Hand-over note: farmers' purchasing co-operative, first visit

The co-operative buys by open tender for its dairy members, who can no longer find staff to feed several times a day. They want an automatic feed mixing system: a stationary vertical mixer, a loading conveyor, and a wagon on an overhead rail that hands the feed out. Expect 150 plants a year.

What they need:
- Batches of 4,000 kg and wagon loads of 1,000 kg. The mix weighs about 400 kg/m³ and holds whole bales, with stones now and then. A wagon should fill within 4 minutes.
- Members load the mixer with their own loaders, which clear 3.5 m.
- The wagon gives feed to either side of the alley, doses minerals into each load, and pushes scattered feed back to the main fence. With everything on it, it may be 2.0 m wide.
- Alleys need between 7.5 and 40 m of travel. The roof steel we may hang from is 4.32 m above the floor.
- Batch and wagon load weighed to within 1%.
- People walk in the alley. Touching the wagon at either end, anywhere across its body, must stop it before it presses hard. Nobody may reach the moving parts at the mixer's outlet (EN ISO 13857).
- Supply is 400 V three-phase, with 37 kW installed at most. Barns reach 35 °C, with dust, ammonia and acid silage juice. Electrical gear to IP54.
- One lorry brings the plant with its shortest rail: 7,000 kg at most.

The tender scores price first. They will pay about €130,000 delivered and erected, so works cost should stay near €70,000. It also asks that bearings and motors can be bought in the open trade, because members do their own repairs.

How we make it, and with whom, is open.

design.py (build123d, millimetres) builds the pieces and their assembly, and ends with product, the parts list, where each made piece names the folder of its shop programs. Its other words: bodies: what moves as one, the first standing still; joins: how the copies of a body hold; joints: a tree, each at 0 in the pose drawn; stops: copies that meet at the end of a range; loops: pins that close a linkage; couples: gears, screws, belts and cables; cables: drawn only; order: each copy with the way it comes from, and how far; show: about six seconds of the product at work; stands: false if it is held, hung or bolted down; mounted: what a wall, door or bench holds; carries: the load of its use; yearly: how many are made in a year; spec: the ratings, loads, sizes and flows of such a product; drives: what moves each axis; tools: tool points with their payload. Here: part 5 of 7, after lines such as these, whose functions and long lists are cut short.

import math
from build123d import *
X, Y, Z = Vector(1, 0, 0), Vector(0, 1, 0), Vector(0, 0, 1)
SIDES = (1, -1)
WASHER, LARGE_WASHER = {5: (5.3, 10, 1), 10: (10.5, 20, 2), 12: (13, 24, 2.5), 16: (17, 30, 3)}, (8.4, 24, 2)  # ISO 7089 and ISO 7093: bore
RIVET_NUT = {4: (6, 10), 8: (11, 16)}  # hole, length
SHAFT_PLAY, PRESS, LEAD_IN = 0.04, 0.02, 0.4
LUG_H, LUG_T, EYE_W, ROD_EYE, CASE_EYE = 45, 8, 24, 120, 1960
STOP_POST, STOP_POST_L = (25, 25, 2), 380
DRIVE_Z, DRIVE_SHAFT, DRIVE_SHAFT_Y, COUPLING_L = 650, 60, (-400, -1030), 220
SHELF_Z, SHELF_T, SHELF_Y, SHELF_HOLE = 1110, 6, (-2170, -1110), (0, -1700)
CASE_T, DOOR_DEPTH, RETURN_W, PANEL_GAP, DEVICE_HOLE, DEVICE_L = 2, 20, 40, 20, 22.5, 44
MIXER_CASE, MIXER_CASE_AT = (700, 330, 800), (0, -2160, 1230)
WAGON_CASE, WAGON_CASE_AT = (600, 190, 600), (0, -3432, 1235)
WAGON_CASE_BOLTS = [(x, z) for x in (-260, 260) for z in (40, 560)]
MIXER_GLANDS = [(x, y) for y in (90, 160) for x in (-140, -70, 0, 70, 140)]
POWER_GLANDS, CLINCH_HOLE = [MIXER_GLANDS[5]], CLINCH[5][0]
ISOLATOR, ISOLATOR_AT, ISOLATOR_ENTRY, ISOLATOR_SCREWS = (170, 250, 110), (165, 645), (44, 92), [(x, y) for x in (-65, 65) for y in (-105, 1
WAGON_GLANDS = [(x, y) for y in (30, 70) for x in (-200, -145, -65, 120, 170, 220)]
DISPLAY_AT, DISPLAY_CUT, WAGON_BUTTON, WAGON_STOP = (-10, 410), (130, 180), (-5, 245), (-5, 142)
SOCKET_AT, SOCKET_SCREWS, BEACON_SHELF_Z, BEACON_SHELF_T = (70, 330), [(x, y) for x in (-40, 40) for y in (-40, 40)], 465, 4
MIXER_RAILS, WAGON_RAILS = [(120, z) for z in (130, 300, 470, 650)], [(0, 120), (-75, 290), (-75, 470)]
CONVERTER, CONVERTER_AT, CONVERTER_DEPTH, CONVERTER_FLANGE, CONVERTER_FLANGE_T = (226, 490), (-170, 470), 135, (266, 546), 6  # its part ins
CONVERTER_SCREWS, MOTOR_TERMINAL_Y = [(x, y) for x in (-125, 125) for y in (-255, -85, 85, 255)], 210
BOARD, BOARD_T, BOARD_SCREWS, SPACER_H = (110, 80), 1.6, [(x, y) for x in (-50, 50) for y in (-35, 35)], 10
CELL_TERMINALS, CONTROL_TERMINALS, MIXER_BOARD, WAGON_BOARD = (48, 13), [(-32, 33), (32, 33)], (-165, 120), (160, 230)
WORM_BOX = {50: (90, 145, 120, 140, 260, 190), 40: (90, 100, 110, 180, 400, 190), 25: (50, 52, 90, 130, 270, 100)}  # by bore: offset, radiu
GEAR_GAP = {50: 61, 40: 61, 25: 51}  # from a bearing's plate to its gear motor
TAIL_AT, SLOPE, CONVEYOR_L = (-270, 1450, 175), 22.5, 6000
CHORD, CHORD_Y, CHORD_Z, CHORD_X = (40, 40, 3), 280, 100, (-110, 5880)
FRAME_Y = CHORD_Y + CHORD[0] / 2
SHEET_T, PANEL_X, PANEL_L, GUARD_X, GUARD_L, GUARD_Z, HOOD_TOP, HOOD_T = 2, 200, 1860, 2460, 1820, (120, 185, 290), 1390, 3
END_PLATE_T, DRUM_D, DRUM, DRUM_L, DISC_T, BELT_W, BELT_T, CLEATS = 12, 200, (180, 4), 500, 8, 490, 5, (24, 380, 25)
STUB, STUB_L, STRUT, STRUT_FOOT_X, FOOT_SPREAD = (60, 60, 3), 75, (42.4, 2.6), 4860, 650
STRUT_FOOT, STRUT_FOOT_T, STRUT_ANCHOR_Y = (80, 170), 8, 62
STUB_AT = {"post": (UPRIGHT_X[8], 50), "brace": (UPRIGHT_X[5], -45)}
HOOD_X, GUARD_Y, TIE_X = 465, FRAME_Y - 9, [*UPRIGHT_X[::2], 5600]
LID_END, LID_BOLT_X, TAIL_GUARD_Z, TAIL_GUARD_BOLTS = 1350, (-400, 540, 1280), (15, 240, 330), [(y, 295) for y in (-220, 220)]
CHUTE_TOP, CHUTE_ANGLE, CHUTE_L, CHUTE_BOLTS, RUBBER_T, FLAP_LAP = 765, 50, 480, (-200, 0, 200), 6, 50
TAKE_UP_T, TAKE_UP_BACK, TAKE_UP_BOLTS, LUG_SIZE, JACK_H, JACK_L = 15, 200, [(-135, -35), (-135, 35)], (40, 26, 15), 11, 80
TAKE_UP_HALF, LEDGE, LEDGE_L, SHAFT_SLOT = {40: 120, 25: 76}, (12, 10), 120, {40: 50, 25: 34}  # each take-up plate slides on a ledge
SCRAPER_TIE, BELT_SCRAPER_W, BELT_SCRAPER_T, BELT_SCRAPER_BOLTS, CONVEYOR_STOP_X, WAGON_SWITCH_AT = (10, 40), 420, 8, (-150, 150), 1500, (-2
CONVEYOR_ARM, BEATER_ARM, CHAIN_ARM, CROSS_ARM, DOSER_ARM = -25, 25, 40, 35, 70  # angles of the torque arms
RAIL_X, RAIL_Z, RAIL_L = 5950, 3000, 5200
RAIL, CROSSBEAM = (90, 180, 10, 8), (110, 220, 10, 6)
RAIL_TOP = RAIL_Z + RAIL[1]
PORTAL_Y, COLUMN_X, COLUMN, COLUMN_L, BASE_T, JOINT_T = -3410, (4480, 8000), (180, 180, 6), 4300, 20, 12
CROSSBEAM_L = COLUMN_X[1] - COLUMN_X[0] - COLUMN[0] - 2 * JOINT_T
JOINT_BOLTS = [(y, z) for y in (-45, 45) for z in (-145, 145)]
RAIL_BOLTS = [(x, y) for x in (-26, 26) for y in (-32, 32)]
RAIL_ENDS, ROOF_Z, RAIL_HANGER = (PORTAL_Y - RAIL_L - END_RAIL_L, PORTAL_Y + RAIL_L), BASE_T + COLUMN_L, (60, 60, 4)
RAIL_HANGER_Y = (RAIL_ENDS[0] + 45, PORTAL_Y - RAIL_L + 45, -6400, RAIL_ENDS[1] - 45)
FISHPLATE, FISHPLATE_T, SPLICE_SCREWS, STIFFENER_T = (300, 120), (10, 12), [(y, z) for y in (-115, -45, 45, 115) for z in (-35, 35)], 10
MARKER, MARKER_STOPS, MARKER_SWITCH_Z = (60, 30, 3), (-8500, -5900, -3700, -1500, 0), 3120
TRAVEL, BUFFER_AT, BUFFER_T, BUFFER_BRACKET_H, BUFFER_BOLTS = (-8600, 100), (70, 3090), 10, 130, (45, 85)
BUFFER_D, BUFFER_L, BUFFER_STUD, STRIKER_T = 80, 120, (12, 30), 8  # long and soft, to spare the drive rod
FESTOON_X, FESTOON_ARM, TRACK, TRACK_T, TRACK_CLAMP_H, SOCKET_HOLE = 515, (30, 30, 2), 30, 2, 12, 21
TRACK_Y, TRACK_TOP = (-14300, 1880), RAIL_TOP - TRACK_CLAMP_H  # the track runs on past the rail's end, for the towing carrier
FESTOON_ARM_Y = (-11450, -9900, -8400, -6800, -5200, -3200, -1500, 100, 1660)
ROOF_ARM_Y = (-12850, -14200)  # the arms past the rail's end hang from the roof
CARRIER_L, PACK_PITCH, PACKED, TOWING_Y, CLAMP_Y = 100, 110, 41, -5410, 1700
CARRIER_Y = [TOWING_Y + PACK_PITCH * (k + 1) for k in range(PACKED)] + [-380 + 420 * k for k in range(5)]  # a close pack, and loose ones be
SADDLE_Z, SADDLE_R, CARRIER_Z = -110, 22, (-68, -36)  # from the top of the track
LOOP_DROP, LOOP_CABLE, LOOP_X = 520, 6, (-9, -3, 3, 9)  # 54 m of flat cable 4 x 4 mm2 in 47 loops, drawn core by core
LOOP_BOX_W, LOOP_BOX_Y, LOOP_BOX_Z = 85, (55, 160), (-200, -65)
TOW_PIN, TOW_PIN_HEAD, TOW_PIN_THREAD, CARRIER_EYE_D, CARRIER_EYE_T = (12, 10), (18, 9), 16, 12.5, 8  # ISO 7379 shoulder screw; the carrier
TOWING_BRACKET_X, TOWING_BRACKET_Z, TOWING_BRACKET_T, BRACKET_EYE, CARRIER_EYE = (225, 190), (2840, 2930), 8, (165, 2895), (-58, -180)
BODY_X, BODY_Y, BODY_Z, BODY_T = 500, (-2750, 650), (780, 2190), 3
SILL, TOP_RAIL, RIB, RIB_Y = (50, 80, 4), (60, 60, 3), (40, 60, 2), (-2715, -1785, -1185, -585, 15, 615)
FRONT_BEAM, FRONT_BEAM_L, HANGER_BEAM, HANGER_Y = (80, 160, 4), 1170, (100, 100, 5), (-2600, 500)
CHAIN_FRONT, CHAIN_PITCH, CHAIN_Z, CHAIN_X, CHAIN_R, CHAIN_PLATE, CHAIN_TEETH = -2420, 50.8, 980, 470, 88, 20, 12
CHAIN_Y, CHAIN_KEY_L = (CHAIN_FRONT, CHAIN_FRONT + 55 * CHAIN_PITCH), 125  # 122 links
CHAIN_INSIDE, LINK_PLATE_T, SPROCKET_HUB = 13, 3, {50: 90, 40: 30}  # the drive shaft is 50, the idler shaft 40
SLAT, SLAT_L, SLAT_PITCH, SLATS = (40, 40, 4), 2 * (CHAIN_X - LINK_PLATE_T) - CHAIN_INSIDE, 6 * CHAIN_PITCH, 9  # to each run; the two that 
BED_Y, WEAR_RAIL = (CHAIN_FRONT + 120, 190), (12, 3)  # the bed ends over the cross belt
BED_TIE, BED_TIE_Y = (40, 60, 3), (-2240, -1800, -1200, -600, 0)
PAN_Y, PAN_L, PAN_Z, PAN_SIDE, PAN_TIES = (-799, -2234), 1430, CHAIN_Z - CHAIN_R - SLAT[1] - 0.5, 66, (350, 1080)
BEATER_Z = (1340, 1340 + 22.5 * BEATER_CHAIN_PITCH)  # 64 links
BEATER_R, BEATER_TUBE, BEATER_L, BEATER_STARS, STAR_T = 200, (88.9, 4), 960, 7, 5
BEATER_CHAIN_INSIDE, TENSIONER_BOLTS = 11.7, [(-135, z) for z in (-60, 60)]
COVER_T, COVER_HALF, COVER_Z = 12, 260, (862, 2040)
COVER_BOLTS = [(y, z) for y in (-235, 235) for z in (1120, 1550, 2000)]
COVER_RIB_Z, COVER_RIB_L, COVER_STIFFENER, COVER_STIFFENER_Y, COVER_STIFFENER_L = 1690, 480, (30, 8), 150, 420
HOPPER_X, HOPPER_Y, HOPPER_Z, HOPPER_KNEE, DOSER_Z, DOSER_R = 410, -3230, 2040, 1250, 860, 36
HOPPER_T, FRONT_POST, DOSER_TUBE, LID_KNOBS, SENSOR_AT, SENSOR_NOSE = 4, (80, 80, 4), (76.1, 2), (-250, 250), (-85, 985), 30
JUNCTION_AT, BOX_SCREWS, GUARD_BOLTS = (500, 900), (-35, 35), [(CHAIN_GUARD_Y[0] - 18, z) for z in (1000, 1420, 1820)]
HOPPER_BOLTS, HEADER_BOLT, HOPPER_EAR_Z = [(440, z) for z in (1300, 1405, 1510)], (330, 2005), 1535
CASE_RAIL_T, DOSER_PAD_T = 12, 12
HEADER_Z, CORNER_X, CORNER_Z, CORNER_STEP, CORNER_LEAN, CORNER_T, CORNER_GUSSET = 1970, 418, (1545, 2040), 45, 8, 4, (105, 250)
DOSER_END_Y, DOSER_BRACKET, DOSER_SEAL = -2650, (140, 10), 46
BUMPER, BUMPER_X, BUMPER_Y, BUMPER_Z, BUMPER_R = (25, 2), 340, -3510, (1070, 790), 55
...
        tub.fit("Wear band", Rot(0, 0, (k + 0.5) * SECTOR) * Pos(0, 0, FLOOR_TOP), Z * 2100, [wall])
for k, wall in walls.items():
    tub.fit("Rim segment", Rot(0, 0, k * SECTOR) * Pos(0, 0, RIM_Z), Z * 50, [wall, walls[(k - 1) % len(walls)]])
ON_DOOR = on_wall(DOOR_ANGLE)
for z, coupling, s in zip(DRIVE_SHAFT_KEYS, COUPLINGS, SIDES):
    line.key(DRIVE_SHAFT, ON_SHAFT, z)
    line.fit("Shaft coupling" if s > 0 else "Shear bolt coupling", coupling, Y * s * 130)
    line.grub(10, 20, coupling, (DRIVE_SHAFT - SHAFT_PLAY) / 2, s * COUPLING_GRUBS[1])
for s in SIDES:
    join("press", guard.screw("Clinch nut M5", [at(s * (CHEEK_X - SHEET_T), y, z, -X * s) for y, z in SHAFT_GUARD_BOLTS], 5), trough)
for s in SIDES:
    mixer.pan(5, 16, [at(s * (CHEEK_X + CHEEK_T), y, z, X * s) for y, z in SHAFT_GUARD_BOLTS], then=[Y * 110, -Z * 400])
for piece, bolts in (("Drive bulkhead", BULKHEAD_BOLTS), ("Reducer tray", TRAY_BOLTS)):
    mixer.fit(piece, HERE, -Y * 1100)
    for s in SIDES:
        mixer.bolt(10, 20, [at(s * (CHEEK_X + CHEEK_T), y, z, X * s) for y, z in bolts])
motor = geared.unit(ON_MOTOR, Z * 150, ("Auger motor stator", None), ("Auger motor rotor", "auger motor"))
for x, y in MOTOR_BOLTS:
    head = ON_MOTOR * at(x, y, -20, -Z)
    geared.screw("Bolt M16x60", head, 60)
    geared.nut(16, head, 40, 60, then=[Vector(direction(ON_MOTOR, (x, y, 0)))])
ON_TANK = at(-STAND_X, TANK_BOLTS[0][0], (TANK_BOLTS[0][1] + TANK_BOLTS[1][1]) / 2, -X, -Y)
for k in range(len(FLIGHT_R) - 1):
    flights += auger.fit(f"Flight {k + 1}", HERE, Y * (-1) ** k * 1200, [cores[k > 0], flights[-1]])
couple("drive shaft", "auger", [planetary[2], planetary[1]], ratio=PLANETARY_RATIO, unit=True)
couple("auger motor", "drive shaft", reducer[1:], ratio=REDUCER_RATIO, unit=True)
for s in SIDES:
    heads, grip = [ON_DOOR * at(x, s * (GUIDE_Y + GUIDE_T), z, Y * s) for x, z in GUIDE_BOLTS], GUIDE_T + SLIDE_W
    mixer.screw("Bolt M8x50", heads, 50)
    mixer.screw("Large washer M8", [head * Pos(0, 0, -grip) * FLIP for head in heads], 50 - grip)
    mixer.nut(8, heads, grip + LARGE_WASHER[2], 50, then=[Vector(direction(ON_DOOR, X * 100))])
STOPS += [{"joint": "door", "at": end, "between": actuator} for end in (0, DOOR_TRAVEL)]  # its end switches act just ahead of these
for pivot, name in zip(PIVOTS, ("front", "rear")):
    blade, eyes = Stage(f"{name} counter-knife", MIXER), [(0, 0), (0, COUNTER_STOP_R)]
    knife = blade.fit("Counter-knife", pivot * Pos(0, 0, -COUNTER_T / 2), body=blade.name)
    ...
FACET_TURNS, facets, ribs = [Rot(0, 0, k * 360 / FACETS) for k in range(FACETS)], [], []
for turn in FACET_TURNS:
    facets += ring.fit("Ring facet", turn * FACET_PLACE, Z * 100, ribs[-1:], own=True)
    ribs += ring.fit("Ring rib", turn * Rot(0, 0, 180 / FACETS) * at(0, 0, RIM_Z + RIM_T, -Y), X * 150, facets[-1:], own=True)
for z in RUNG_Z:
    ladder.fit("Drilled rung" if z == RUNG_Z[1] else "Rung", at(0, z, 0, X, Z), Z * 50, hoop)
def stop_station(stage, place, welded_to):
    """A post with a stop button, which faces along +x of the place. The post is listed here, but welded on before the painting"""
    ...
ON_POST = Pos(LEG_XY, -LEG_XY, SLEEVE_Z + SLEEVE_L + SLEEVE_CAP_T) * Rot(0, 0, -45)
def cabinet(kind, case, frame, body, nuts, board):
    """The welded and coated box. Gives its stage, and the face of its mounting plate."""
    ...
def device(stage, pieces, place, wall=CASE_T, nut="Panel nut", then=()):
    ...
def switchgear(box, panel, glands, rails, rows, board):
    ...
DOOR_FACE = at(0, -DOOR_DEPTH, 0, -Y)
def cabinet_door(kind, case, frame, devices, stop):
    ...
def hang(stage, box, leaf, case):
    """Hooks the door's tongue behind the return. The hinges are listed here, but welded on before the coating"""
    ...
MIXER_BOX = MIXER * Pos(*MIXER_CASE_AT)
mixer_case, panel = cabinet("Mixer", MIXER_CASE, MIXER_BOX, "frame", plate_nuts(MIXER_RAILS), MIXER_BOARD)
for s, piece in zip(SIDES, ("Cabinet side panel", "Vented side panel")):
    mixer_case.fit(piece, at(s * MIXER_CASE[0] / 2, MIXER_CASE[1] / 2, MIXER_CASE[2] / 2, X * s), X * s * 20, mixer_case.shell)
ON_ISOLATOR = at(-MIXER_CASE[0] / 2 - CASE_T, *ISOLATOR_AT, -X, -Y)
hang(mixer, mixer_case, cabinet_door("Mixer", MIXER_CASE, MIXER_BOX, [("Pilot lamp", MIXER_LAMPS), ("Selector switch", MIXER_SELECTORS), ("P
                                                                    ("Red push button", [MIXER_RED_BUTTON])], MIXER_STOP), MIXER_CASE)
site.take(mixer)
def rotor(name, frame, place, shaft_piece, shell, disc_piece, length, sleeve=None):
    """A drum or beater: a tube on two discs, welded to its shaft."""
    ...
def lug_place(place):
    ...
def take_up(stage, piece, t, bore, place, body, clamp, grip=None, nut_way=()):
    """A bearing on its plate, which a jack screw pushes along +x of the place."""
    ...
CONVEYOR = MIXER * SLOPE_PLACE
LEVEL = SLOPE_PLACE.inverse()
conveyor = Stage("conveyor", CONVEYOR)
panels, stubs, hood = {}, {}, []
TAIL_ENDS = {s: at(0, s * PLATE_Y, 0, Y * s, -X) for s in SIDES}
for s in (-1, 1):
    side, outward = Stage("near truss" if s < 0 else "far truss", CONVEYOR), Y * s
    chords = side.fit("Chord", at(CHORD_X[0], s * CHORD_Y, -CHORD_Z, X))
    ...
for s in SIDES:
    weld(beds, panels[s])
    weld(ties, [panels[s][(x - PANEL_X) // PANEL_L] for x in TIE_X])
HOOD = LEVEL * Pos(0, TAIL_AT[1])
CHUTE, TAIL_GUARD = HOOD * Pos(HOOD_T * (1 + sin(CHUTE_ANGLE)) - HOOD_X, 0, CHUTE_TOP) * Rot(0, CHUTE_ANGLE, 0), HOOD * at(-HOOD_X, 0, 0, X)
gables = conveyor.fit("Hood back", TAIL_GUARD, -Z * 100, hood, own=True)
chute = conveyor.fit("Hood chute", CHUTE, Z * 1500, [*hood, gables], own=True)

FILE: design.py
conveyor.fit("Outlet guard", HOOD * at(LID_END - HOOD_T, 0, 0, X), Y * 400, hood, own=True)
gables += conveyor.fit("Hood cheek", HOOD * at(HOOD_X - HOOD_T, 0, 0, X), Y * 700, hood[:1], own=True)
cowl = conveyor.fit("Hood cowl", HOOD, Z * 400, gables, own=True)
struts = {(kind, s): conveyor.fit(f"{'Near' if s < 0 else 'Far'} {kind}", LEVEL * strut_place(kind, s), -Z * 100, stub) for (kind, s), stub in stubs.items()}
STRUT_FEET = []
for s in SIDES:
    stub = conveyor.fit("Strut stub", LEVEL * strut_foot(s) * at(0, -STUB_L / 2, 0, Y), X * 200, [struts[kind, s] for kind in STUB_AT], own=True)
    STRUT_FEET += conveyor.fit("Strut foot", LEVEL * strut_foot(s) * Pos(0, 0, -STUB[1] / 2 - STRUT_FOOT_T), X * 200, stub, own=True)
foot, head = (Vector(end.position.X, TAIL_AT[1], end.position.Z) for end in strut_ends("post", 1))
conveyor.fit("Post tie", LEVEL * at(*(foot + (head - foot) * POST_TIE_AT), Y, (head - foot).normalized()) * Pos(0, (STRUT[0] + POST_TIE[1]) / 2), Y * 100,
             [struts["post", s] for s in SIDES], own=True)

LID_NUTS, CHUTE_NUTS = [], spots(CHUTE, [(CHUTE_L - FLAP_LAP / 2, y) for y in CHUTE_BOLTS])
for piece, points in zip(hood + cowl, (RIM_BOLTS[-1], RIM_BOLTS[1], COWL_BOLTS)):
    LID_NUTS += conveyor.rivet_nuts(spots(HOOD, points, LID_Z), piece)
conveyor.rivet_nuts(CHUTE_NUTS, chute)
GUARD_NUTS = conveyor.rivet_nuts([place * FLIP for place in spots(TAIL_GUARD, TAIL_GUARD_BOLTS)], gables[0])
BELT_SCRAPER = at(TIE_X[0] + SCRAPER_TIE[0] / 2, 0, 0, X)
conveyor.fit("Belt scraper", BELT_SCRAPER, -Z * 300)
conveyor.bolt(8, 20, conveyor.washer("Large washer M8", LARGE_WASHER[2], spots(BELT_SCRAPER, [(y, 0) for y in BELT_SCRAPER_BOLTS], BELT_SCRAPER_T)))
ON_CHORD = at(CONVEYOR_STOP_X, FRAME_Y + STOP_POST[0] / 2, CHORD_Z - CHORD[1] / 2, Z, Y)
stop_station(conveyor, ON_CHORD, chords[1:])
WAGON_SWITCH = at(CONVEYOR_L + WAGON_SWITCH_AT[0], PLATE_Y, WAGON_SWITCH_AT[1], Y, -X)
conveyor.small_box("Wagon switch", WAGON_SWITCH, Z * 100)

HEAD, HEAD_MOTOR = at(CONVEYOR_L, 0, 0, Y, -X), at(CONVEYOR_L, HEAD_GEAR_Y, 0, Y, -X)
drums = [rotor(name, CONVEYOR, place, piece, "Drum shell", "Drum disc", DRUM_L, "Drum lagging") for name, place, piece in (("conveyor", HEAD, "Head shaft"), ("tail drum", at(up=Y), "Tail shaft"))]
conveyor.take(drums[0], X * 300)
conveyor.take(drums[1], -X * 300)
belt = conveyor.wind("Conveyor belt", at(up=-Y))
for s in SIDES:
    seat = at(CONVEYOR_L, s * PLATE_Y, 0, Y * s, Z * s)
    conveyor.bearing(40, seat, "conveyor")
    conveyor.lock(40, seat, "conveyor")
    take_up(conveyor, "Take-up plate", TAKE_UP_T, 40, TAIL_ENDS[s], "tail drum", (12, 30))
conveyor.key(40, HEAD, HEAD_KEYS[0], "conveyor")
motor = conveyor.gear_motor("Conveyor gear motor", 40, HEAD_MOTOR, "conveyor", CONVEYOR_ARM)
conveyor.fit("Tail guard", TAIL_GUARD * Pos(0, 0, -SHEET_T), -Z * 200, own=True)
conveyor.bolt(8, 20, [nut * Pos(0, 0, SHEET_T) for nut in GUARD_NUTS])
conveyor.fit("Chute flap", CHUTE * Pos(CHUTE_L), Z * 1800, own=True)
conveyor.fit("Flap strip", CHUTE * at(CHUTE_L - FLAP_LAP / 2, 0, RUBBER_T + LIP_STRIP[1] / 2, -Y), Y * 1800, own=True)
conveyor.bolt(8, 25, [nut * Pos(0, 0, RUBBER_T + LIP_STRIP[1]) for nut in CHUTE_NUTS])
conveyor.fit("Hood lid", HOOD * Pos(0, 0, LID_Z), Z * 350, own=True)
conveyor.bolt(8, 20, [nut * Pos(0, 0, SHEET_T) for nut in LID_NUTS])
joint("conveyor", "hinge", "frame", CONVEYOR * HEAD)
joint("tail drum", "hinge", "frame", CONVEYOR * at(up=Y))
couple("tail drum", "conveyor", drums[1].lagging + drums[0].lagging, belt=belt[0])
drive("conveyor", motor, 350, 700, 282, brake=True)  # its brake is the backstop
site.take(conveyor, Vector(direction(MIXER, Y * 1200)))

# ---- Portal, rail and festoon


def girder(stage, section, middle, lower, web, upper):
    """Two flanges on a web, about a place whose y points up."""
    rise = Y * (section[1] - section[2]) / 2
    names = stage.fit(web, middle)
    return [*stage.fit(lower, middle * Pos(-rise), -Z * 50, names), *names, *stage.fit(upper, middle * Pos(rise), Z * 50, names)]


COLUMN_PLATES = []
for x, name in zip(COLUMN_X, ("left column", "right column")):
    column = Stage(name)
    COLUMN_PLATES += column.fit("Column plate", Pos(x, PORTAL_Y, 0))
    column.fit("Column", Pos(x, PORTAL_Y, BASE_T), Z * 50, COLUMN_PLATES[-1:])
    site.take(column, -Y * 4000)
crossbeam = Stage("crossbeam")
members = girder(crossbeam, CROSSBEAM, at(CROSSBEAM_X, PORTAL_Y, CROSSBEAM_Z, X), "Drilled crossbeam flange", "Crossbeam web", "Crossbeam flange")
for s in SIDES:
    crossbeam.fit("Joint plate", at(CROSSBEAM_X + s * CROSSBEAM_L / 2, PORTAL_Y, CROSSBEAM_Z, X * s), X * s * 30, members)
for s in SIDES:
    crossbeam.fit("Crossbeam stiffener", at(RAIL_X, PORTAL_Y, CROSSBEAM_Z, X * s, Y * s), Y * s * 60, members)
site.take(crossbeam, -Y * 300)
for x, s in zip(COLUMN_X, (-1, 1)):
    backing = at(x + s * COLUMN[0] / 2, PORTAL_Y, CROSSBEAM_Z, X * s)
    site.fit("Joint plate", backing, -Y * 300)
    site.bolt(16, 230, spots(backing, JOINT_BOLTS, JOINT_T), COLUMN[0] + 2 * JOINT_T)

ROOF_PLATES, tracks = [], []
for name, start, s in (("far rail", PORTAL_Y, 1), ("near rail", PORTAL_Y, -1), ("alley rail", PORTAL_Y - RAIL_L, -1)):
    rail, at_portal = Stage(name, WAGON), start == PORTAL_Y
    rows = (RAIL_HANGER_Y, FESTOON_ARM_Y, *([HANGER_Y[0] + y for y in stops] for stops in (MARKER_STOPS, LIMIT_STOPS)))
    hangers, arms, *markers = ([y for y in row if 0 < s * (y - start) < RAIL_L] for row in rows)
    flats = ("Rail flange", "Rail web", "Drilled rail flange") if at_portal else ("End rail flange", "End rail web", "End rail flange")
    track, _, top = girder(rail, RAIL, at(0, start, RAIL_Z + RAIL[1] / 2, Y * s, -X * s), *flats)
    tracks.append(track)
    for y in hangers:
        ROOF_PLATES += rail.fit("Roof plate", Pos(0, y, ROOF_Z), Z * 50, rail.fit("Rail hanger", Pos(0, y, RAIL_TOP), Z * 50, [top]))
    rail.fit("Festoon arm", [at(0, y, RAIL_TOP + FESTOON_ARM[1] / 2, X) for y in arms], Z * 50, [top])
    for k, row in zip(SIDES, markers):
        for y in row:
            rail.fit("Rail marker", at(k * RAIL[0] / 2, y, RAIL_TOP - MARKER[1] / 2, X * k), X * k * 50, [top])
    site.take(rail, Y * s * 300)
    if at_portal:
        site.bolt(12, 35, [Pos(RAIL_X + x, PORTAL_Y + y, RAIL_TOP + CROSSBEAM[2]) for x, y in RAIL_BOLTS if s * y > 0], CROSSBEAM[2] + RAIL[2], then=[Y * s * 100])
    if s < 0:
        faces = [WAGON * at(k * RAIL[3] / 2, start, RAIL_Z + RAIL[1] / 2, X * k) for k in (-1, 1)]
        for piece, face in zip(("Fishplate", "Tapped fishplate"), faces):
            site.fit(piece, face, Z * 100, own=True)
        site.screw("Thread lock fishplate screw", spots(faces[0], SPLICE_SCREWS, FISHPLATE_T[0]), 30)

# ---- Wagon: body

wagon = Stage("wagon", WAGON, "wagon")
bed = wagon.fit("Wagon bed", HERE)
wagon.fit("Bed tie", [at(0, y, BED_Z - BODY_T - BED_TIE[1] / 2, X) for y in BED_TIE_Y], -Z * 100, bed, together=True)
wagon.fit("Wear rail", [at(s * CHAIN_X, BED_Y[0], BED_Z + WEAR_RAIL[1] / 2, Y) for s in SIDES], Z * 50, bed, together=True)
sides = [wagon.fit("Wagon side", at(s * (BODY_X + BODY_T / 2), 0, 0, X), X * s * 50, bed)[0] for s in SIDES]
APRON = Pos(0, *APRON_FOOT) * Rot(45, 0, 0) * Pos(0, 0, BODY_T)
APRON_NUTS = wagon.rivet_nuts(spots(APRON, APRON_BOLTS), wagon.fit("Rear apron", APRON * Pos(0, 0, -BODY_T), Z * 1100, sides))
front = wagon.fit("Wagon front wall", at(0, BODY_Y[0], 0, -Y), -Y * 50, sides)
rear = wagon.fit("Wagon rear wall", at(0, BODY_Y[1] + BODY_T, 0, -Y), Y * 50, sides)
PAN_NUTS = {s: [at(s * BODY_X, y, z, -X * s) for y, z in SILL_BOLTS] for s in SIDES}
REAR_ENDS, sills, ribs = {s: at(s * SKIN_X, CHAIN_Y[1], CHAIN_Z, X * s) for s in SIDES}, [], {}
for s, side in zip(SIDES, sides):
    sills += wagon.fit("Wagon sill", at(s * (SKIN_X + SILL[0] / 2), FRONT_Y, BODY_Z[0] + SILL[1] / 2, Y, -X * s), X * s * 80, [side])
    join("crimp", wagon.screw("Rivet nut M8", PAN_NUTS[s], RIVET_NUT[8][1], then=[-Z * 200]), side)
    wagon.fit("Top rail", at(s * (SKIN_X + TOP_RAIL[0] / 2), FRONT_Y, RAIL_UNDER + TOP_RAIL[1] / 2, Y), X * s * 80, [side])
    ribs[s] = wagon.fit("Wagon rib", [Pos(s * (SKIN_X + RIB[0] / 2), y, SILL_TOP) for y in RIB_Y], X * s * 80, [side, sills[-1]], together=True)
    wagon.fit("Take-up lug", lug_place(REAR_ENDS[s]), X * s * 80, [side])
header = wagon.fit("Front header", HERE, -Y * 100, front)
wagon.fit("Cross rail", at(0, FRONT_Y + WAGON_L + TOP_RAIL[0] / 2, RAIL_UNDER + TOP_RAIL[1] / 2, X), Y * 80, rear)
wagon.fit("Edge carrier", at(0, FRONT_Y + WAGON_L + EDGE_TUBE[0] / 2, REAR_EDGE_Z, X), Y * 80, [rear, sills])
low_beam = wagon.fit("Front beam", HERE, -Y * 100, front)
posts = wagon.fit("Front post", [Pos(s * HOPPER_BOLTS[0][0], FRONT_Y - FRONT_POST[1] / 2, POST_FOOT) for s in SIDES], -Y * 100, [front, low_beam, header])
HOPPER_NUTS = [at(s * x, FACE_Y, z, -Y) for x, z in HOPPER_BOLTS for s in SIDES]
wagon.rivet_nuts(HOPPER_NUTS, posts)
HEADER_NUTS = wagon.rivet_nuts([at(x, FACE_Y, z, -Y) for x, z in HEADER_BOLTS], header)
for s, post in zip(SIDES, posts):
    panel = wagon.fit("Corner panel", Pos(s * (CORNER_X + RIB_FACE) / 2), -Y * 100, [post, header])
    cheek = wagon.fit("Corner cheek", at(s * (RIB_FACE + CORNER_T / 2), 0, 0, X), X * s * 80, [panel, header, ribs[s][0]])
    wagon.fit("Corner gusset", at(s * RIB_FACE, GUSSET_Y - CORNER_T / 2, CORNER_Z[1], -Y * s, X * s), -Y * 80, [panel, cheek])
wagon.fit("Doser tube", at(0, FACE_Y, DOSER_Z, Y), -Y * 150, [front, low_beam])
wagon.fit("Doser bracket", HERE, Z * 1400, front)
HANGER_SIDE, SAFETY_Y, hanger_beams = (LINK_T + HANGER_BAR[1]) / 2, -(HANGER_BEAM[0] + HANGER_BAR[1]) / 2, []

for y, name in zip(HANGER_Y, ("front", "rear")):
    yoke = Stage(f"{name} hanger beam", WAGON * Pos(0, y), "wagon")
    beam = yoke.fit("Hanger beam", at(0, 0, BODY_Z[1] - HANGER_BEAM[1] / 2, X))
    yoke.fit("Hanger lug", [at(s * HANGER_SIDE, 0, BODY_Z[1], X) for s in SIDES], Z * 100, beam)
    yoke.fit("Safety lug", at(SAFETY_X, SAFETY_Y, SAFETY_Z[1], -Z), -Y * 50, beam)
    wagon.take(yoke, Z * 200)
    weld(beam, *sides)
    hanger_beams += beam
ON_ROD = Pos(ROD_AT[0], HANGER_Y[0] + ROD_AT[1])
post = wagon.fit("Rod post", at(ROD_POST_X - ROD_POST_T, HANGER_Y[0], 0, X), Z * 120, [header, front, hanger_beams[0]])
wagon.fit("Rod bracket", at(ROD_POST_X, HANGER_Y[0] + ROD_AT[1] + ROD_BRACKET_T - ROD_BRACKET_DEPTH / 2, 0, -Y), X * 100, post)
beam = wagon.fit("Cross rail", at(0, PLOUGH_Y, BODY_Z[0] - TOP_RAIL[1] / 2, X), -Z * 80, sills)
wagon.fit("Plough cheek", [at(PLOUGH_POST_X, PLOUGH_Y + s * (PLOUGH_POST[1] + PLOUGH_CHEEK_T) / 2, 0, -Y) for s in SIDES], -Z * 100, beam)
TABS = [at(s * CROSS_TAB_X, CROSS_AT[1] + k * (CROSS_HALF - CROSS_TAB_T), CROSS_BOLT_Z, Y * k, -X * k) for k in SIDES for s in SIDES]
wagon.fit("Conveyor tab", TABS, -Z * 100, [sills + low_beam * 2], together=True)
bracket = wagon.fit("Marker bracket", at(SKIN_X - 10, FACE_Y, BODY_Z[1] + 12, -Y), -Y * 80, header)
wagon.fit("Marker rod", at(SKIN_X - 10, FACE_Y - 14, BODY_Z[1] + 25, X), -Y * 80, bracket)
DOSER_END = at(0, DOSER_END_Y, DOSER_Z, Y, -X)
wagon.bearing(25, DOSER_END, "doser", [Y * 200, X * 200, Z * 1500])

# ---- Wagon: floor chain and beaters

SHAFTS = {"floor chain": at(0, CHAIN_Y[0], CHAIN_Z, X), "beaters": at(0, CHAIN_Y[0], BEATER_Z[0], -X), "upper beater": at(0, CHAIN_Y[0], BEATER_Z[1], -X),
          "chain idler": at(0, CHAIN_Y[1], CHAIN_Z, X)}
rotors, wheels = {}, {}
for name, piece, wheel, bore, keys in (("floor chain", "Chain drive shaft", "Floor drive sprocket", 50, CHAIN_KEYS), ("chain idler", "Chain idler shaft", "Floor sprocket", 40, IDLER_KEYS)):
    rotors[name] = Stage(name, WAGON * SHAFTS[name], name)
    rotors[name].fit(piece, HERE)
    for s, z in zip(SIDES, keys):
        hub = at(0, 0, s * CHAIN_X, -Z * s)
        rotors[name].key(bore, HERE, z)
        wheels[name] = rotors[name].fit(wheel, hub, Z * s * 400)
        rotors[name].grub(6, 12, hub, (bore - SHAFT_PLAY) / 2, SPROCKET_HUB[bore] - 6)
for name, piece in (("beaters", "Lower beater shaft"), ("upper beater", "Upper beater shaft")):
    rotors[name] = rotor(name, WAGON, SHAFTS[name], piece, "Beater tube", "Beater disc", BEATER_L)
    rotors[name].fit("Beater star", [Pos(0, 0, (BEATER_L - 90) * (k / (BEATER_STARS - 1) - 0.5)) * Rot(0, 0, 30 * k) for k in range(BEATER_STARS)], Z * 1300, rotors[name].shell)
for s in (-1, 1):
    cover = wagon.fit("Bearing cover", at(s * (SKIN_X + COVER_T / 2), CHAIN_Y[0], 0, X), X * s * 250)
    if s < 0:
        wagon.fit("Chain case", HERE, -X * 250, cover)
    else:
        wagon.fit("Torque post", SHAFTS["floor chain"] * Pos(*polar(WORM_BOX[50][5], CHAIN_ARM), COVER_X), X * 100, cover)
        rib = wagon.fit("Cover rib", at(COVER_X + RIB[1] / 2, CHAIN_Y[0], COVER_RIB_Z, Y, Z), X * 100, cover)
        wagon.fit("Cover stiffener", Pos(COVER_X + COVER_STIFFENER[0] / 2, CHAIN_Y[0] + COVER_STIFFENER_Y, COVER_RIB_Z - RIB[0] / 2 - COVER_STIFFENER_L), X * 100, [cover, rib])
    heads = [at(s * COVER_X, CHAIN_Y[0] + y, z, X * s) for y, z in COVER_BOLTS]
    wagon.screw("Bolt M10x30", heads, 30)
    wagon.nut(10, heads, COVER_T + BODY_T, 30, then=[-Y * 40, Z * 1200])
    for name, (z, bore) in zip(SHAFTS, COVER_SHAFTS.items()):
        wagon.bearing(bore, at(s * COVER_X, CHAIN_Y[0], z, X * s), name)
        if s < 0:
            wagon.take(rotors[name], X * 1400)
        wagon.lock(bore, at(s * COVER_X, CHAIN_Y[0], z, X * s), name)
wagon.take(rotors["chain idler"], X * 1250)
chains = wagon.wind("Floor chain", [at(s * CHAIN_X, CHAIN_Y[0], CHAIN_Z, X) for s in SIDES])
# The slats are welded between the chains and slide on the bed; they ride with the chains, but are listed with the wagon's body
for s in SIDES:
    run = [at(0, sum(CHAIN_Y) / 2 + (k - (SLATS - 1) / 2) * SLAT_PITCH, CHAIN_Z + s * CHAIN_R, X, Y * s) for k in range(SLATS)]
    for k, place in enumerate(run):
        inward = {0: [Y * 100], SLATS - 1: [-Y * 220]}.get(k)
        wagon.fit("Slat", place, [*inward, Z * s * 1200] if inward else Z * s * 1200, chains)
for s in SIDES:
    take_up(wagon, "Take-up plate", TAKE_UP_T, 40, REAR_ENDS[s], "chain idler", (12, 35), TAKE_UP_T + BODY_T, [-X * s * 100, Y * 40, -Z * 400])
wagon.fit("Apron flap", APRON, [-Y * 100, Z * 1200])
wagon.fit("Lip strip", APRON * at(-LIP_BOLTS[1], FLAP_LAP / 2, RUBBER_T + LIP_STRIP[1] / 2, X), Z * 1200)
wagon.bolt(8, 25, [nut * Pos(0, 0, RUBBER_T + LIP_STRIP[1]) for nut in APRON_NUTS])
for y, name, way in zip(PAN_Y, ("rear", "front"), (-Z * 200, [-Y * 180, -Z * 200])):
    pan = Stage(f"{name} belly pan", WAGON * Pos(0, y, PAN_Z - SHEET_T), "wagon")
    pan.fit("Bed tie", [at(0, tie, -BED_TIE[1] / 2, X) for tie in PAN_TIES], -Z * 100, pan.fit("Belly pan", HERE), together=True)
    wagon.take(pan, way)
wagon.bolt(8, 20, [nut * Pos(0, 0, SHEET_T) for s in SIDES for nut in PAN_NUTS[s]], then=[-Z * 200])
wagon.key(50, SHAFTS["floor chain"], CHAIN_KEYS[-1], "floor chain", CHAIN_KEY_L)
motor = wagon.gear_motor("Chain gear motor", 50, SHAFTS["floor chain"] * Pos(0, 0, CHAIN_GEAR_X), "floor chain", CHAIN_ARM)
drive("floor chain", motor, 900, 1600, 12)
for name, keys in (("beaters", LOWER_BEATER_KEYS), ("upper beater", UPPER_BEATER_KEYS)):
    for z in keys:
        wagon.key(40, SHAFTS[name], z, name)
    wheels[name] = wagon.fit("Beater sprocket", SHAFTS[name] * Pos(0, 0, BEATER_CHAIN_X), -X * 200, body=name)
    wagon.grub(6, 12, SHAFTS[name] * Pos(0, 0, BEATER_CHAIN_X), 20 - SHAFT_PLAY / 2, 15, name)
chains += wagon.wind("Beater chain", at(-BEATER_CHAIN_X, CHAIN_Y[0], BEATER_Z[0], X, Z))
TENSIONER = at(-COVER_X, CHAIN_Y[0], sum(BEATER_Z) / 2, -X)
wagon.fit("Chain tensioner", TENSIONER, [-Y * 8, -X * 300])
wagon.bolt(8, 20, spots(TENSIONER, TENSIONER_BOLTS, 8))
motor = wagon.gear_motor("Beater gear motor", 40, SHAFTS["beaters"] * Pos(0, 0, BEATER_GEAR_X), "beaters", BEATER_ARM, "Long torque spacer", BEATER_GEAR_X - COVER_X)
drive("beaters", motor, 88, 190, 840)
wagon.fit("Chain guard", HERE, -X * 250)
wagon.bolt(8, 12, [at(-COVER_X - BODY_T, y, z, -X) for y, z in GUARD_BOLTS])
# The festoon serves 45 m of travel. Rail and track are drawn only as far as the alley's first bay: a barn takes up to seven more lengths
# like the near one, ahead of the last, with their hangers, arms and markers
joint("wagon", "slide", "frame", WAGON * at(0, HANGER_Y[0], WHEEL_Z, Y), range=list(TRAVEL))
for name, place in SHAFTS.items():
    joint(name, "hinge", "wagon", WAGON * place)
couple("chain idler", "floor chain", wheels["chain idler"] + wheels["floor chain"], belt=chains[1])
couple("upper beater", "beaters", wheels["upper beater"] + wheels["beaters"], belt=chains[2])

# ---- Wagon: cross conveyor and plough

CROSS = WAGON * Pos(*CROSS_AT)
cross = Stage("cross conveyor", CROSS, "wagon")
CROSS_ENDS = {(s, k): at(s * CROSS_SPAN / 2, k * CROSS_FACE, 0, Y * k, X * s) for s in SIDES for k in SIDES}
bed, skirts = cross.fit("Cross bed", HERE), []
for k in SIDES:
    beam = cross.fit("Cross beam", at(0, k * CROSS_HALF, 0, Y * k, -X * k), Y * k * 50, bed)
    skirts += cross.fit("Cross skirt", at(0, k * CROSS_HALF, (CROSS_H + SKIRT_H) / 2, Y * k, -X * k), Z * 50, beam)
    cross.fit("Cross take-up lug", [lug_place(CROSS_ENDS[s, k]) for s in SIDES], Y * k * 50, beam)
    cross.fit("Cross take-up ledge", [at(s * CROSS_SPAN / 2, k * (CROSS_FACE + LEDGE[0] / 2), -TAKE_UP_HALF[25] - LEDGE[1] / 2, X) for s in SIDES], Y * k * 50, beam)
cross.fit("Discharge flap", [Rot(0, 0, a) * Pos(FLAP_TOP[0], 0, FLAP_TOP[1]) * Rot(0, FLAP_ANGLE, 0) for a in (0, 180)], Z * 200, skirts)
CROSS_DRUMS, drums = {"cross belt": at(CROSS_SPAN / 2, 0, 0, -Y, -X), "cross idler": at(-CROSS_SPAN / 2, 0, 0, -Y, -X)}, []
for (name, place), piece, s in zip(CROSS_DRUMS.items(), ("Cross drive shaft", "Cross idler shaft"), SIDES):
    drums.append(rotor(name, CROSS, place, piece, "Cross drum shell", "Cross drum disc", DRUM_L, "Cross drum lagging"))
    cross.take(drums[-1], X * s * 250)
    joint(name, "hinge", "wagon", CROSS * place)
belt = cross.wind("Cross belt", at(-CROSS_SPAN / 2, 0, 0, -Y))
for (s, k), place in CROSS_ENDS.items():
    take_up(cross, "Cross take-up plate", CROSS_PLATE_T, 25, place, "cross belt" if s > 0 else "cross idler", (10, 30), CROSS_PLATE_T + CROSS_T)
cross.key(25, CROSS_DRUMS["cross belt"], CROSS_KEYS[0], "cross belt")
motor = cross.gear_motor("Cross gear motor", 25, CROSS_DRUMS["cross belt"] * Pos(0, 0, CROSS_GEAR_Y), "cross belt", CROSS_ARM, "Short torque spacer", GEAR_GAP[25])
couple("cross idler", "cross belt", drums[1].lagging + drums[0].lagging, belt=belt[0])
drive("cross belt", motor, 32, 65, 840)
wagon.take(cross, -Z * 300)
wagon.bolt(10, 16, [tab * Pos(0, 0, CROSS_TAB_T + CROSS_T) for tab in TABS])

plough = Stage("plough", WAGON * Pos(0, PLOUGH_Y, 0), "wagon")
blade = plough.fit("Plough blade", HERE)
tie = plough.fit("Plough tie", PLOUGH_TIE_PLACE, X * 400, blade)
plough.fit("Plough post", Pos(PLOUGH_POST_X, 0, PLOUGH_POST_Z), Z * 100, tie)
for s in SIDES:
    plough.fit("Plough lip", on_wing(s) * Pos(0, 0, LIP_T / 2) * Rot(90 + 90 * s, 0, 0), Y * s * 600)
    plough.fit("Lip strip", on_wing(s) * at(0, 0, LIP_T + LIP_STRIP[1] / 2, X), Y * s * 600)
    plough.bolt(8, 30, spots(on_wing(s), [(x, 0) for x in LIP_BOLTS], LIP_T + LIP_STRIP[1]), LIP_STRIP[1] + LIP_T + PLOUGH_T)
wagon.take(plough, -Z * 300)
wagon.bolt(12, 100, [at(PLOUGH_POST_X, PLOUGH_Y - PLOUGH_POST[1] / 2 - PLOUGH_CHEEK_T, z, -Y) for z in PLOUGH_BOLT_Z], PLOUGH_POST[1] + 2 * PLOUGH_CHEEK_T)

# ---- Wagon: mineral hopper and cabinet

hopper = Stage("hopper", WAGON, "wagon")
back = hopper.fit("Hopper back", at(0, FACE_Y, 0, -Y))
join("press", hopper.screw("Clinch nut M6", [at(x, LID_KNOB_Y, HOPPER_Z - HOPPER_T, -Z) for x in LID_KNOBS], 5), back)
halves = hopper.fit("Hopper side", [at(0, (FACE_Y + HOPPER_Y) / 2, 0, -Y * s, X * s) for s in SIDES], -Y * 100, back)
weld(*halves)
ends = hopper.fit("Hopper front", at(0, HOPPER_Y + HOPPER_T, 0, -Y), -Y * 50, halves)
hopper.fit("Cabinet rail", [at(x, HOPPER_Y, WAGON_CASE_AT[2], -Y) for x, _ in WAGON_CASE_BOLTS[::2]], -Y * 50, ends)
hopper.fit("Doser pad", at(0, HOPPER_Y, DOSER_Z, -Y), -Y * 50, ends)
bumper = hopper.fit("Bumper bar", HERE, -Y * 450, [ends, back])
hopper.fit("Edge carrier", at(0, BUMPER_Y, FRONT_EDGE_Z, X), -Z * 50, bumper)
hopper.fit("Safety edge", at(0, BUMPER_Y - EDGE_TUBE[0] / 2, FRONT_EDGE_Z, X, -Y), -Y * 50)
hopper.pan(5, 35, [at(x, BUMPER_Y + EDGE_TUBE[0] / 2, FRONT_EDGE_Z, Y) for x in EDGE_SCREWS])
DOSER, DOSER_SEAT = at(0, 0, DOSER_Z, -Y, Z), at(0, HOPPER_Y - DOSER_PAD_T, DOSER_Z, -Y)
screw = Stage("doser", WAGON * DOSER, "doser")
screw.fit("Dosing spiral", Pos(0, 0, -FACE_Y - 113), -Z * 620, screw.fit("Doser shaft", HERE))
hopper.fit("Doser seal", at(0, HOPPER_Y, DOSER_Z, -Y), -Y * 300)
hopper.bearing(25, DOSER_SEAT, "doser")
hopper.take(screw, Y * 700)
hopper.lock(25, DOSER_SEAT, "doser")
hopper.key(25, DOSER, DOSER_KEYS[0], "doser")
motor = hopper.gear_motor("Doser gear motor", 25, DOSER * Pos(0, 0, -DOSER_GEAR_Y), "doser", DOSER_ARM, "Short torque spacer", GEAR_GAP[25])
joint("doser", "hinge", "wagon", WAGON * DOSER * Pos(0, 0, -HOPPER_Y))
drive("doser", motor, 26, 50, 282)
hopper.small_box("Level sensor", SENSOR_PLACE, Z * 400)
wagon.take(hopper, -Y * 300)
wagon.bolt(8, 20, [nut * Pos(0, 0, HOPPER_T) for nut in HOPPER_NUTS])
wagon.bolt(8, 20, [nut * Pos(0, 0, HOPPER_T) for nut in HEADER_NUTS], then=[-Y * 60, Z * 250])
wagon.lock(25, DOSER_END, "doser", [Z * 80, -Y * 90, Z * 1400])
wagon.small_box("Junction box", at(JUNCTION_AT[0], FACE_Y, JUNCTION_AT[1], -Y), Z * 800)
wagon.fit("Safety edge", at(0, FRONT_Y + WAGON_L + EDGE_TUBE[0], REAR_EDGE_Z, X), Y * 100)
wagon.pan(5, 35, [at(x, BODY_Y[1] + (BODY_T if abs(x) > SKIN_X else 0), REAR_EDGE_Z, -Y) for x in EDGE_SCREWS])

WAGON_BOX = WAGON * Pos(*WAGON_CASE_AT)
wagon_case, panel = cabinet("Wagon", WAGON_CASE, WAGON_BOX, "wagon", plate_nuts(WAGON_RAILS), WAGON_BOARD)
wagon_case.fit("Beacon bracket", Pos(-WAGON_CASE[0] / 2, 40, BEACON_SHELF_Z), -X * 50, wagon_case.shell)
device(wagon_case, ["Beacon base", "Beacon lens"], Pos(-WAGON_CASE[0] / 2 - 42, 40, BEACON_SHELF_Z + BEACON_SHELF_T), BEACON_SHELF_T)
SOCKET = at(-WAGON_CASE[0] / 2, *SOCKET_AT, -X, -Y)
join("press", wagon_case.screw("Clinch nut M5", [place * FLIP for place in spots(SOCKET, SOCKET_SCREWS, -CASE_T)], 5), wagon_case.shell)
wagon_case.fit("Supply inlet", SOCKET, -X * 100)
wagon_case.pan(5, 12, spots(SOCKET, SOCKET_SCREWS, 5))
switchgear(wagon_case, panel, WAGON_GLANDS, WAGON_RAILS, [["Terminal strip"], ["Small converter"] * 5,
                                                        ["Circuit breaker", "Contactor", "Safety relay", "Power supply", "Controller"]], WAGON_BOARD)
wagon.take(wagon_case, -Y * 350)
for x, z in WAGON_CASE_BOLTS:
    wagon.bolt(8, 12, Pos(*WAGON_CASE_AT) * at(x, WAGON_CASE[1] - CASE_T, z, -Y), then=[-Y * 140, Vector(-x, 0, WAGON_CASE[2] / 2 - z) / 4, -Y * 100])
leaf = cabinet_door("Wagon", WAGON_CASE, WAGON_BOX, [("Push button", [WAGON_BUTTON])], WAGON_STOP)
join("glue", *leaf.unit(DOOR_FACE * Pos(*DISPLAY_AT), Z * 80, ("Display", None), ("Display screen", None)))  # sold as one
leaf.pan(3, 6, [place * FLIP for place in spots(DOOR_FACE, shifted(DISPLAY_SCREWS, DISPLAY_AT), -CASE_T)])
hang(wagon, wagon_case, leaf, WAGON_CASE)
wagon.fit("Hopper lid", HERE, -Y * 800)
wagon.screw("Lid knob", [Pos(x, LID_KNOB_Y, HOPPER_Z + SHEET_T) for x in LID_KNOBS], 12)

# ---- Trolleys

MESH = math.degrees(math.atan2(WHEEL_Z - PINION_Z, WHEEL_Y))
TRAVEL_MOTORS, TROLLEY_PLATES, STRIKERS = [], {}, {}
wagon.fit("Drive rod", ON_ROD * Pos(0, 0, ROD_BRACKET_Z[0] + ROD_BRACKET_T), Z * 200)
wagon.bolt(16, 30, ON_ROD * at(0, 0, ROD_BRACKET_Z[0], -Z))

for y, name, outward in zip(HANGER_Y, ("front", "rear"), (-1, 1)):
    frame = WAGON * Pos(0, y, 0)
    trolley = Stage(f"{name} trolley", frame, "wagon")
    base = trolley.fit("Trolley floor", Pos(0, 0, TROLLEY_Z[0]))
    trolley.fit("Trolley lug", at(0, 0, HANGER_PINS[0], X), -Z * 50, base)
    trolley.fit("Safety lug", Pos(SAFETY_X, SAFETY_Y, SAFETY_Z[0]), -Z * 50, base)
    back = trolley.fit("Trolley back", at(0, TROLLEY_BACK + TROLLEY_T, PINION_Z, -Y), Z * 50, base)
    TROLLEY_PLATES[name] = [trolley.fit("Trolley plate", at(s * (TROLLEY_X + TROLLEY_T / 2), 0, 0, X), X * s * 50, [base, back])[0] for s in SIDES]
    ends = [at(s * BUFFER_AT[0], outward * TROLLEY_HALF, BUFFER_AT[1], Y * outward) for s in SIDES]
    STRIKERS[name] = trolley.fit("Striker plate", ends, Y * outward * 50, [TROLLEY_PLATES[name]])
    if name == "front":
        arm = trolley.fit("Towing arm", at(0, TOWING_BRACKET_T - TROLLEY_HALF, 0, -Y), X * 50, TROLLEY_PLATES[name][:1])
        trolley.fit("Rod sleeve", Pos(*ROD_AT, ROD_SLEEVE_Z[0]), X * 150, [TROLLEY_PLATES[name][0], arm])
        trolley.small_box("Marker switch", at(TROLLEY_X + TROLLEY_T, 0, MARKER_SWITCH_Z, X), Z * 50)
        trolley.small_box("End limit switch", at(-TROLLEY_FACE, 0, MARKER_SWITCH_Z, -X, -Y), Z * 50)

    axle = f"{name} drive gears"
    gears = Stage(axle, frame * at(0, 0, PINION_Z, X, -Y), axle)
    spindle = gears.fit("Trolley shaft", HERE)
    gears.key(25, HERE, 0, length=PINION_KEY_L)
    TRAVEL_MOTORS.append(gears.unit(Pos(0, 0, -WORM_BOX[25][2] / 2), Z * 150, ("Travel gear motor", "wagon"), ("Travel gear motor output", None)))
    pinions = {s: gears.fit("Drive gear", at(0, 0, s * GEAR_X, Z * s), Z * s * 100)[0] for s in SIDES}
    join("press", list(pinions.values()), spindle)
    trolley.take(gears, -Y * 300)
    trolley.bolt(8, 25, [at(x, TROLLEY_BACK + TROLLEY_T, PINION_Z + z, Y) for x, z in TROLLEY_MOTOR_BOLTS])
    joint(axle, "hinge", "wagon", gears.frame * FLIP)

    for s in SIDES:
        for k in SIDES:
            body, toward = f"{name} wheel {'LR'[s > 0]}{'FB'[k > 0]}", 90 - k * (90 - MESH)
            phase = toward + 180 + 180 / WHEEL_TEETH + toward * PINION_TEETH / WHEEL_TEETH
            place = at(s * WHEEL_X, k * WHEEL_Y, WHEEL_Z, X * s, Vector(0, *polar(1, phase)))
            wheel = Stage(body, frame * place, body)
            tyre = wheel.fit("Trolley wheel", HERE)
            rings = wheel.unit(Pos(0, 0, SEAT_FLOOR), Z * 50, ("Wheel bearing outer", None), ("Wheel bearing inner", "wagon"))
            join("press", rings, tyre + wheel.fit("Wheel axle", HERE, Z * 50, body="wagon"))
            trolley.take(wheel, [-X * s * 38, Z * 200])
            trolley.screw("Lock nut M16", place * Pos(0, 0, AXLE_COLLAR + TROLLEY_T), 25)
            joint(body, "hinge", "wagon", frame * at(0, k * WHEEL_Y, WHEEL_Z, -X))
            if s == k == 1:
                couple(body, "wagon", [*tyre, tracks[0]], friction=True)
                couple(axle, body, [pinions[s], *tyre], ratio=-WHEEL_TEETH / PINION_TEETH)
            else:
                couple(body, axle, [*tyre, pinions[s]], ratio=-PINION_TEETH / WHEEL_TEETH)
    for k in SIDES:
        face = at(0, k * TROLLEY_HALF, 0, Y * k, -X * k)
        trolley.fit("Rail wiper", face, Y * k * 30)
        trolley.pan(5, 20, trolley.washer("Washer M5", WASHER[5][2], spots(face, [(s * (TROLLEY_X + TROLLEY_T / 2), z) for s in SIDES for z in WIPER_SCREWS], WIPER_T)))
    trolley.screw("Hanger bush", at(0, 0, HANGER_PINS[0], X), LINK_T)

    # The wagon floats on the cells' balls and along the drive rod; it is taken as one body with its trolleys
    grip = LINK_T + 2 * HANGER_BAR[1]
    top, middle, low = (at(-grip / 2, y, z, -X) for z in HANGER_PINS)
    wagon.fit("Hanger load cell", at(0, y, HANGER_PINS[2], X), Z * 100)
    wagon.bolt(20, 90, low, grip)
    wagon.fit("Hanger bar", [at(s * HANGER_SIDE, y, HANGER_PINS[1], Z, Y) for s in SIDES], Z * 100)
    wagon.bolt(20, 90, middle, grip)
    wagon.take(trolley, Z * 100)
    wagon.bolt(20, 90, top, grip)
    face = y + SAFETY_Y - HANGER_BAR[1] / 2
    wagon.fit("Safety chain", at(SAFETY_X, face - END_LINK[0] / 2, SAFETY_Z[0], -Y, -Z), -X * 120)
    wagon.bolt(16, 35, wagon.washer("Washer M16", WASHER[16][2], [at(SAFETY_X, face - END_LINK[0], z, -Y) for z in SAFETY_Z]))
drive("wagon", TRAVEL_MOTORS[0], 1350, 2700, 290, brake=True)  # the rear trolley gives as much again
site.take(wagon, -Y * 12800)

# ---- Festoon and buffers

FESTOON = WAGON * Pos(FESTOON_X, 0, TRACK_TOP)
SADDLES = [("towing carrier", TOWING_Y), *((f"carrier {k + 1}", y) for k, y in enumerate(CARRIER_Y)), ("frame", CLAMP_Y)]
for k, y in enumerate(ROOF_ARM_Y):
    bracket, beside = Stage(f"roof arm {k + 1}", WAGON), y + (FESTOON_ARM[0] + RAIL_HANGER[1]) / 2
    hanger = bracket.fit("Rail hanger", at(0, beside, RAIL_TOP, Z, Y))
    ROOF_PLATES += bracket.fit("Roof plate", Pos(0, beside, ROOF_Z), Z * 50, hanger)
    bracket.fit("Festoon arm", at(0, y, RAIL_TOP + FESTOON_ARM[1] / 2, X), -Y * 50, hanger)
    site.take(bracket, -Z * 300)
site.unit(FESTOON, [-Z * 100, X * 300], ("Festoon track", None), ("Festoon towing carrier", SADDLES[0][0], Pos(0, TOWING_Y)),
          *(("Festoon carrier", body, Pos(0, y)) for body, y in SADDLES[1:-1]), *(("Festoon clamp", None, Pos(0, y)) for y in FESTOON_ARM_Y + ROOF_ARM_Y))
site.bolt(8, 12, [FESTOON * Pos(0, y, TRACK_CLAMP_H + FESTOON_ARM[2]) for y in FESTOON_ARM_Y + ROOF_ARM_Y], then=[Z * 30])
site.fit("Tow rod", WAGON, -Z * 200, body="wagon")
ON_TOWING_ARM, ON_TOW_ROD = WAGON * at(*(TOW_ENDS[0] + Y * TOWING_BRACKET_T), Y), WAGON * at(*TOW_ENDS[1], -Y)
site.bolt(10, 25, site.washer("Washer M10", WASHER[10][2], ON_TOWING_ARM, "wagon"), body="wagon")
site.screw("Thread lock tow pin", ON_TOW_ROD, TOW_PIN[1] + TOW_PIN_THREAD, "wagon")
LOOPS = [{"between": ["wagon", SADDLES[0][0]], "type": "ball", "at": point(ON_TOW_ROD, z=TOW_PIN[1] / 2), "axis": direction(ON_TOW_ROD, Z)}]
# On the way out the tow rod pushes the towing carrier ahead, and the cables draw the other carriers after it; on the way
# home the rod draws it back, and it gathers them into a pack. Here all set off together, and each loop opens by as much
for k, (body, y) in enumerate(SADDLES[:-1]):
    share = 1 - k / (len(SADDLES) - 1)
    joint(body, "slide", "frame", FESTOON * at(0, y, -TRACK / 2, Y), range=[round(end * share, 2) for end in TRAVEL])
    if k:
        COUPLES.append({"follows": body, "drive": SADDLES[0][0], "ratio": round(share, 5), "cable": True})

for end, way, y, name in zip(TRAVEL, (Y, -Y), BUFFER_Y, TROLLEY_PLATES):
    brackets = [WAGON * at(0, y, BUFFER_AT[1], (X * s).cross(way), X * s) for s in SIDES]
    site.fit("Buffer bracket", brackets, X * 150, own=True)
    site.bolt(12, 45, [brackets[0] * at(RAIL[3] / 2 + BUFFER_T, -d, 0, X) for d in BUFFER_BOLTS], RAIL[3] + 2 * BUFFER_T)
    seats = [place * at(BUFFER_AT[0], 0, 0, Y) for place in brackets]
    buffers = site.screw("Rail buffer", seats, BUFFER_STUD[1])
    site.nut(BUFFER_STUD[0], seats, BUFFER_T, BUFFER_STUD[1])
    STOPS.append({"joint": "wagon", "at": end, "between": [buffers[0], STRIKERS[name][0]]})


# ======================================================================== Cables

# The ties that hold the cables every 300 along their way, and the lugs on their ends, are left out
CABLES, RUBBER, GREY_SHEATH, CONTROL, EARTH = [], "black rubber", "#b4b6b8 plastic", "#24418c plastic", "#7fb02a plastic"


def cable(d, finish, body, corners):
    """Laid from corner to corner, with a bend at each that reaches up to ten diameters along the legs, where there is room; body is one, or one for each corner."""
    corners, bodies = [Vector(corner) for corner in corners], [body] * len(corners) if isinstance(body, str) else body
    legs = [b - a for a, b in zip(corners, corners[1:])]
    through = [(0, corners[0], legs[0])]
    for k, (before, after) in enumerate(zip(legs, legs[1:])):
        reach = min(10 * d if k > 1 else 4 * d, before.length * (0.49 if k else 0.95), after.length * (0.49 if k < len(legs) - 2 else 0.95))
        through += [(k + 1, corners[k + 1] - before.normalized() * reach, before), (k + 1, corners[k + 1] + after.normalized() * reach, after)]
    through.append((-1, corners[-1], legs[-1]))
    CABLES.append({"d": d, "finish": finish, "through": [[bodies[k], numbers(spot), numbers(way.normalized())] for k, spot, way in through]})


def via(frame, *corners):
    return [point(frame, *corner) for corner in corners]


def round_tub(start, end, r, z):
    count = round(abs(end - start) / 14)
    return [(*polar(r, start + (end - start) * k / count), z) for k in range(count + 1)]


def from_mixer_cabinet(gland, terminal, lane):
    """From a terminal's face, down through a gland, and back over the shelf."""
    (x, y), (tx, ty, tz), z = MIXER_GLANDS[gland], terminal, SHELF_Z + 11
    inside = [(tx, ty, tz), (x, y, tz)] if ty > y else [(x, y, tz)]
    return via(MIXER_BOX, *inside) + via(MIXER, (x, MIXER_CASE_AT[1] + y, z), (lane, MIXER_CASE_AT[1] + y + 170, z))


STRIP_FACE, BOARD_FACE = (MIXER_CASE[1] - PANEL_GAP - d for d in (MODULES["Terminal strip"][2], SPACER_H + BOARD_T))
STRIP_Z, BOARD_Z, MOTOR_BOX_Z, LANE_Z = MIXER_RAILS[0][1], MIXER_BOARD[1], DRIVE_Z + 290, SHELF_Z + 11
MOTOR_BOX_X, ROUND_POST = CONVEYOR_L - 268, [(CONVEYOR_STOP_X + x, FRAME_Y + y, CHORD_Z) for x, y in ((-200, 8), (0, 50), (200, 8))]
# Supply
cable(28, RUBBER, "frame", via(MIXER_BOX * ON_ISOLATOR, *((0, -y, ISOLATOR[2] / 2) for y in (ISOLATOR[1] / 2 + 30, 720)))
      + via(MIXER, (-440, -1400, 1000), (-520, -1050, 600), (-790, -985, 300), (-790, -985, 14), (-1400, -985, 14)))
# Auger motor and its encoder
(x, y), CONVERTER_FOOT = POWER_GLANDS[0], CONVERTER_AT[1] - CONVERTER[1] / 2
cable(22, RUBBER, "frame", via(MIXER_BOX, *((x, MOTOR_TERMINAL_Y, CONVERTER_FOOT - z) for z in (0, 30)))
      + from_mixer_cabinet(5, (x, y, CONVERTER_FOOT - 90), -90) + via(MIXER, (-15, SHELF_HOLE[1], LANE_Z + 15), (-15, SHELF_HOLE[1], MOTOR_BOX_Z)))
cable(7, GREY_SHEATH, "frame", from_mixer_cabinet(7, (20, STRIP_FACE, STRIP_Z), 10) + via(MIXER, (25, SHELF_HOLE[1], LANE_Z), (25, SHELF_HOLE[1], MOTOR_BOX_Z)))
# Door actuator
cable(9, RUBBER, "frame", from_mixer_cabinet(2, (40, STRIP_FACE, STRIP_Z + 10), -190)
      + via(MIXER, (-200, -1330, LANE_Z), (-400, -1200, LANE_Z), *round_tub(-112, -243, 1108, 826))
      + via(MIXER * on_wall(117), (14, 0, 300), (14, 0, 1250)) + via(MIXER * ON_DOOR, (30, 450, 1450), (65, 88, 1480), (65, 88, CASE_EYE - 360)))
# Conveyor motor
cable(12, RUBBER, "frame", from_mixer_cabinet(8, (70, STRIP_FACE, STRIP_Z), 90)
      + via(MIXER, (90, -1290, LANE_Z), (-380, -1290, LANE_Z + 50), *round_tub(-112, -232, 1125, 840), (-600, 1100, 600), (-600, 1860, 300))
      + via(CONVEYOR, (500, 400, CHORD_Z), (800, FRAME_Y + 8, CHORD_Z), *ROUND_POST, (5300, FRAME_Y + 8, CHORD_Z), (5550, HEAD_GEAR_Y + 280, 90),
            (MOTOR_BOX_X, HEAD_GEAR_Y + 280, 90), (MOTOR_BOX_X, HEAD_GEAR_Y + 177, 90)))
# The conveyor's stop button, and from there the switch that finds the wagon in place
cable(7, GREY_SHEATH, "frame", from_mixer_cabinet(9, (140, STRIP_FACE, STRIP_Z - 8), 120)
      + via(MIXER, (120, -1310, LANE_Z + 12), (-395, -1310, LANE_Z + 50), *round_tub(-112, -232, 1140, 845), (-615, 1100, 600), (-615, 1875, 300))
      + via(CONVEYOR, (500, 415, CHORD_Z + 12), (800, FRAME_Y + 8, CHORD_Z + 12)) + via(CONVEYOR * ON_CHORD, (0, 200, 32), (30, STOP_ENTRIES[1], 60), (30, STOP_ENTRIES[1], STOP_POST_L + 46)))
cable(6, GREY_SHEATH, "frame", via(CONVEYOR * ON_CHORD, (30, STOP_ENTRIES[0], STOP_POST_L + 46), (30, STOP_ENTRIES[0], 60), (0, -200, 32))
      + via(CONVEYOR, (5350, FRAME_Y + 8, CHORD_Z + 12), (5520, PLATE_Y + 20, WAGON_SWITCH_AT[1])) + via(CONVEYOR * WAGON_SWITCH, (27, 0, 20)))
# Stop button on the post
cable(7, GREY_SHEATH, "frame", from_mixer_cabinet(4, (170, STRIP_FACE, STRIP_Z), 200) + via(MIXER, (200, -1250, LANE_Z), (370, -1180, LANE_Z), *round_tub(-70, -53, 1108, 826))
      + via(MIXER * ON_POST, (-90, 0, -140), (-90, 0, 40), (0, -20, 100), (30, -24, 200), (30, STOP_ENTRIES[0], 300), (30, STOP_ENTRIES[0], STOP_POST_L + 46)))
# Load cells
for gland, cell, s, k in zip((3, 6, 1, 0), (CELLS[1], CELLS[0], CELLS[3], CELLS[2]), (1, 1, -1, -1), (0, 1, 0, 1)):
    lane, z = s * (235 + 15 * k), 740 + 8 * k
    cable(6, GREY_SHEATH, "frame", from_mixer_cabinet(gland, (MIXER_BOARD[0] + s * CELL_TERMINALS[0], BOARD_FACE, BOARD_Z + (2 * k - 1) * CELL_TERMINALS[1]), lane)
          + via(MIXER, (lane, -1400 + 15 * k, LANE_Z), (s * 345, -1380 + 15 * k, LANE_Z), (s * 345, -1330, z), (s * 345, -680, z), (s * 800, -585, z), (s * 1030, -575, z))
          + via(MIXER * cell, (125, 0, 17), (38, 0, 17)))
# Oil hose from the header tank to the planetary gearbox
cable(12, "#c9c2a0 plastic", "frame", via(MIXER * ON_TANK, (0, -95, 44), (0, -300, 44)) + via(MIXER, (-365, -1500, 950), (-365, -1000, 690), (-400, -400, 690), (-300, 0, 690), (-160, 0, 690)))

# Festoon
r, BOX_Y = SADDLE_R + LOOP_CABLE / 2 + 2, sum(LOOP_BOX_Y) / 2
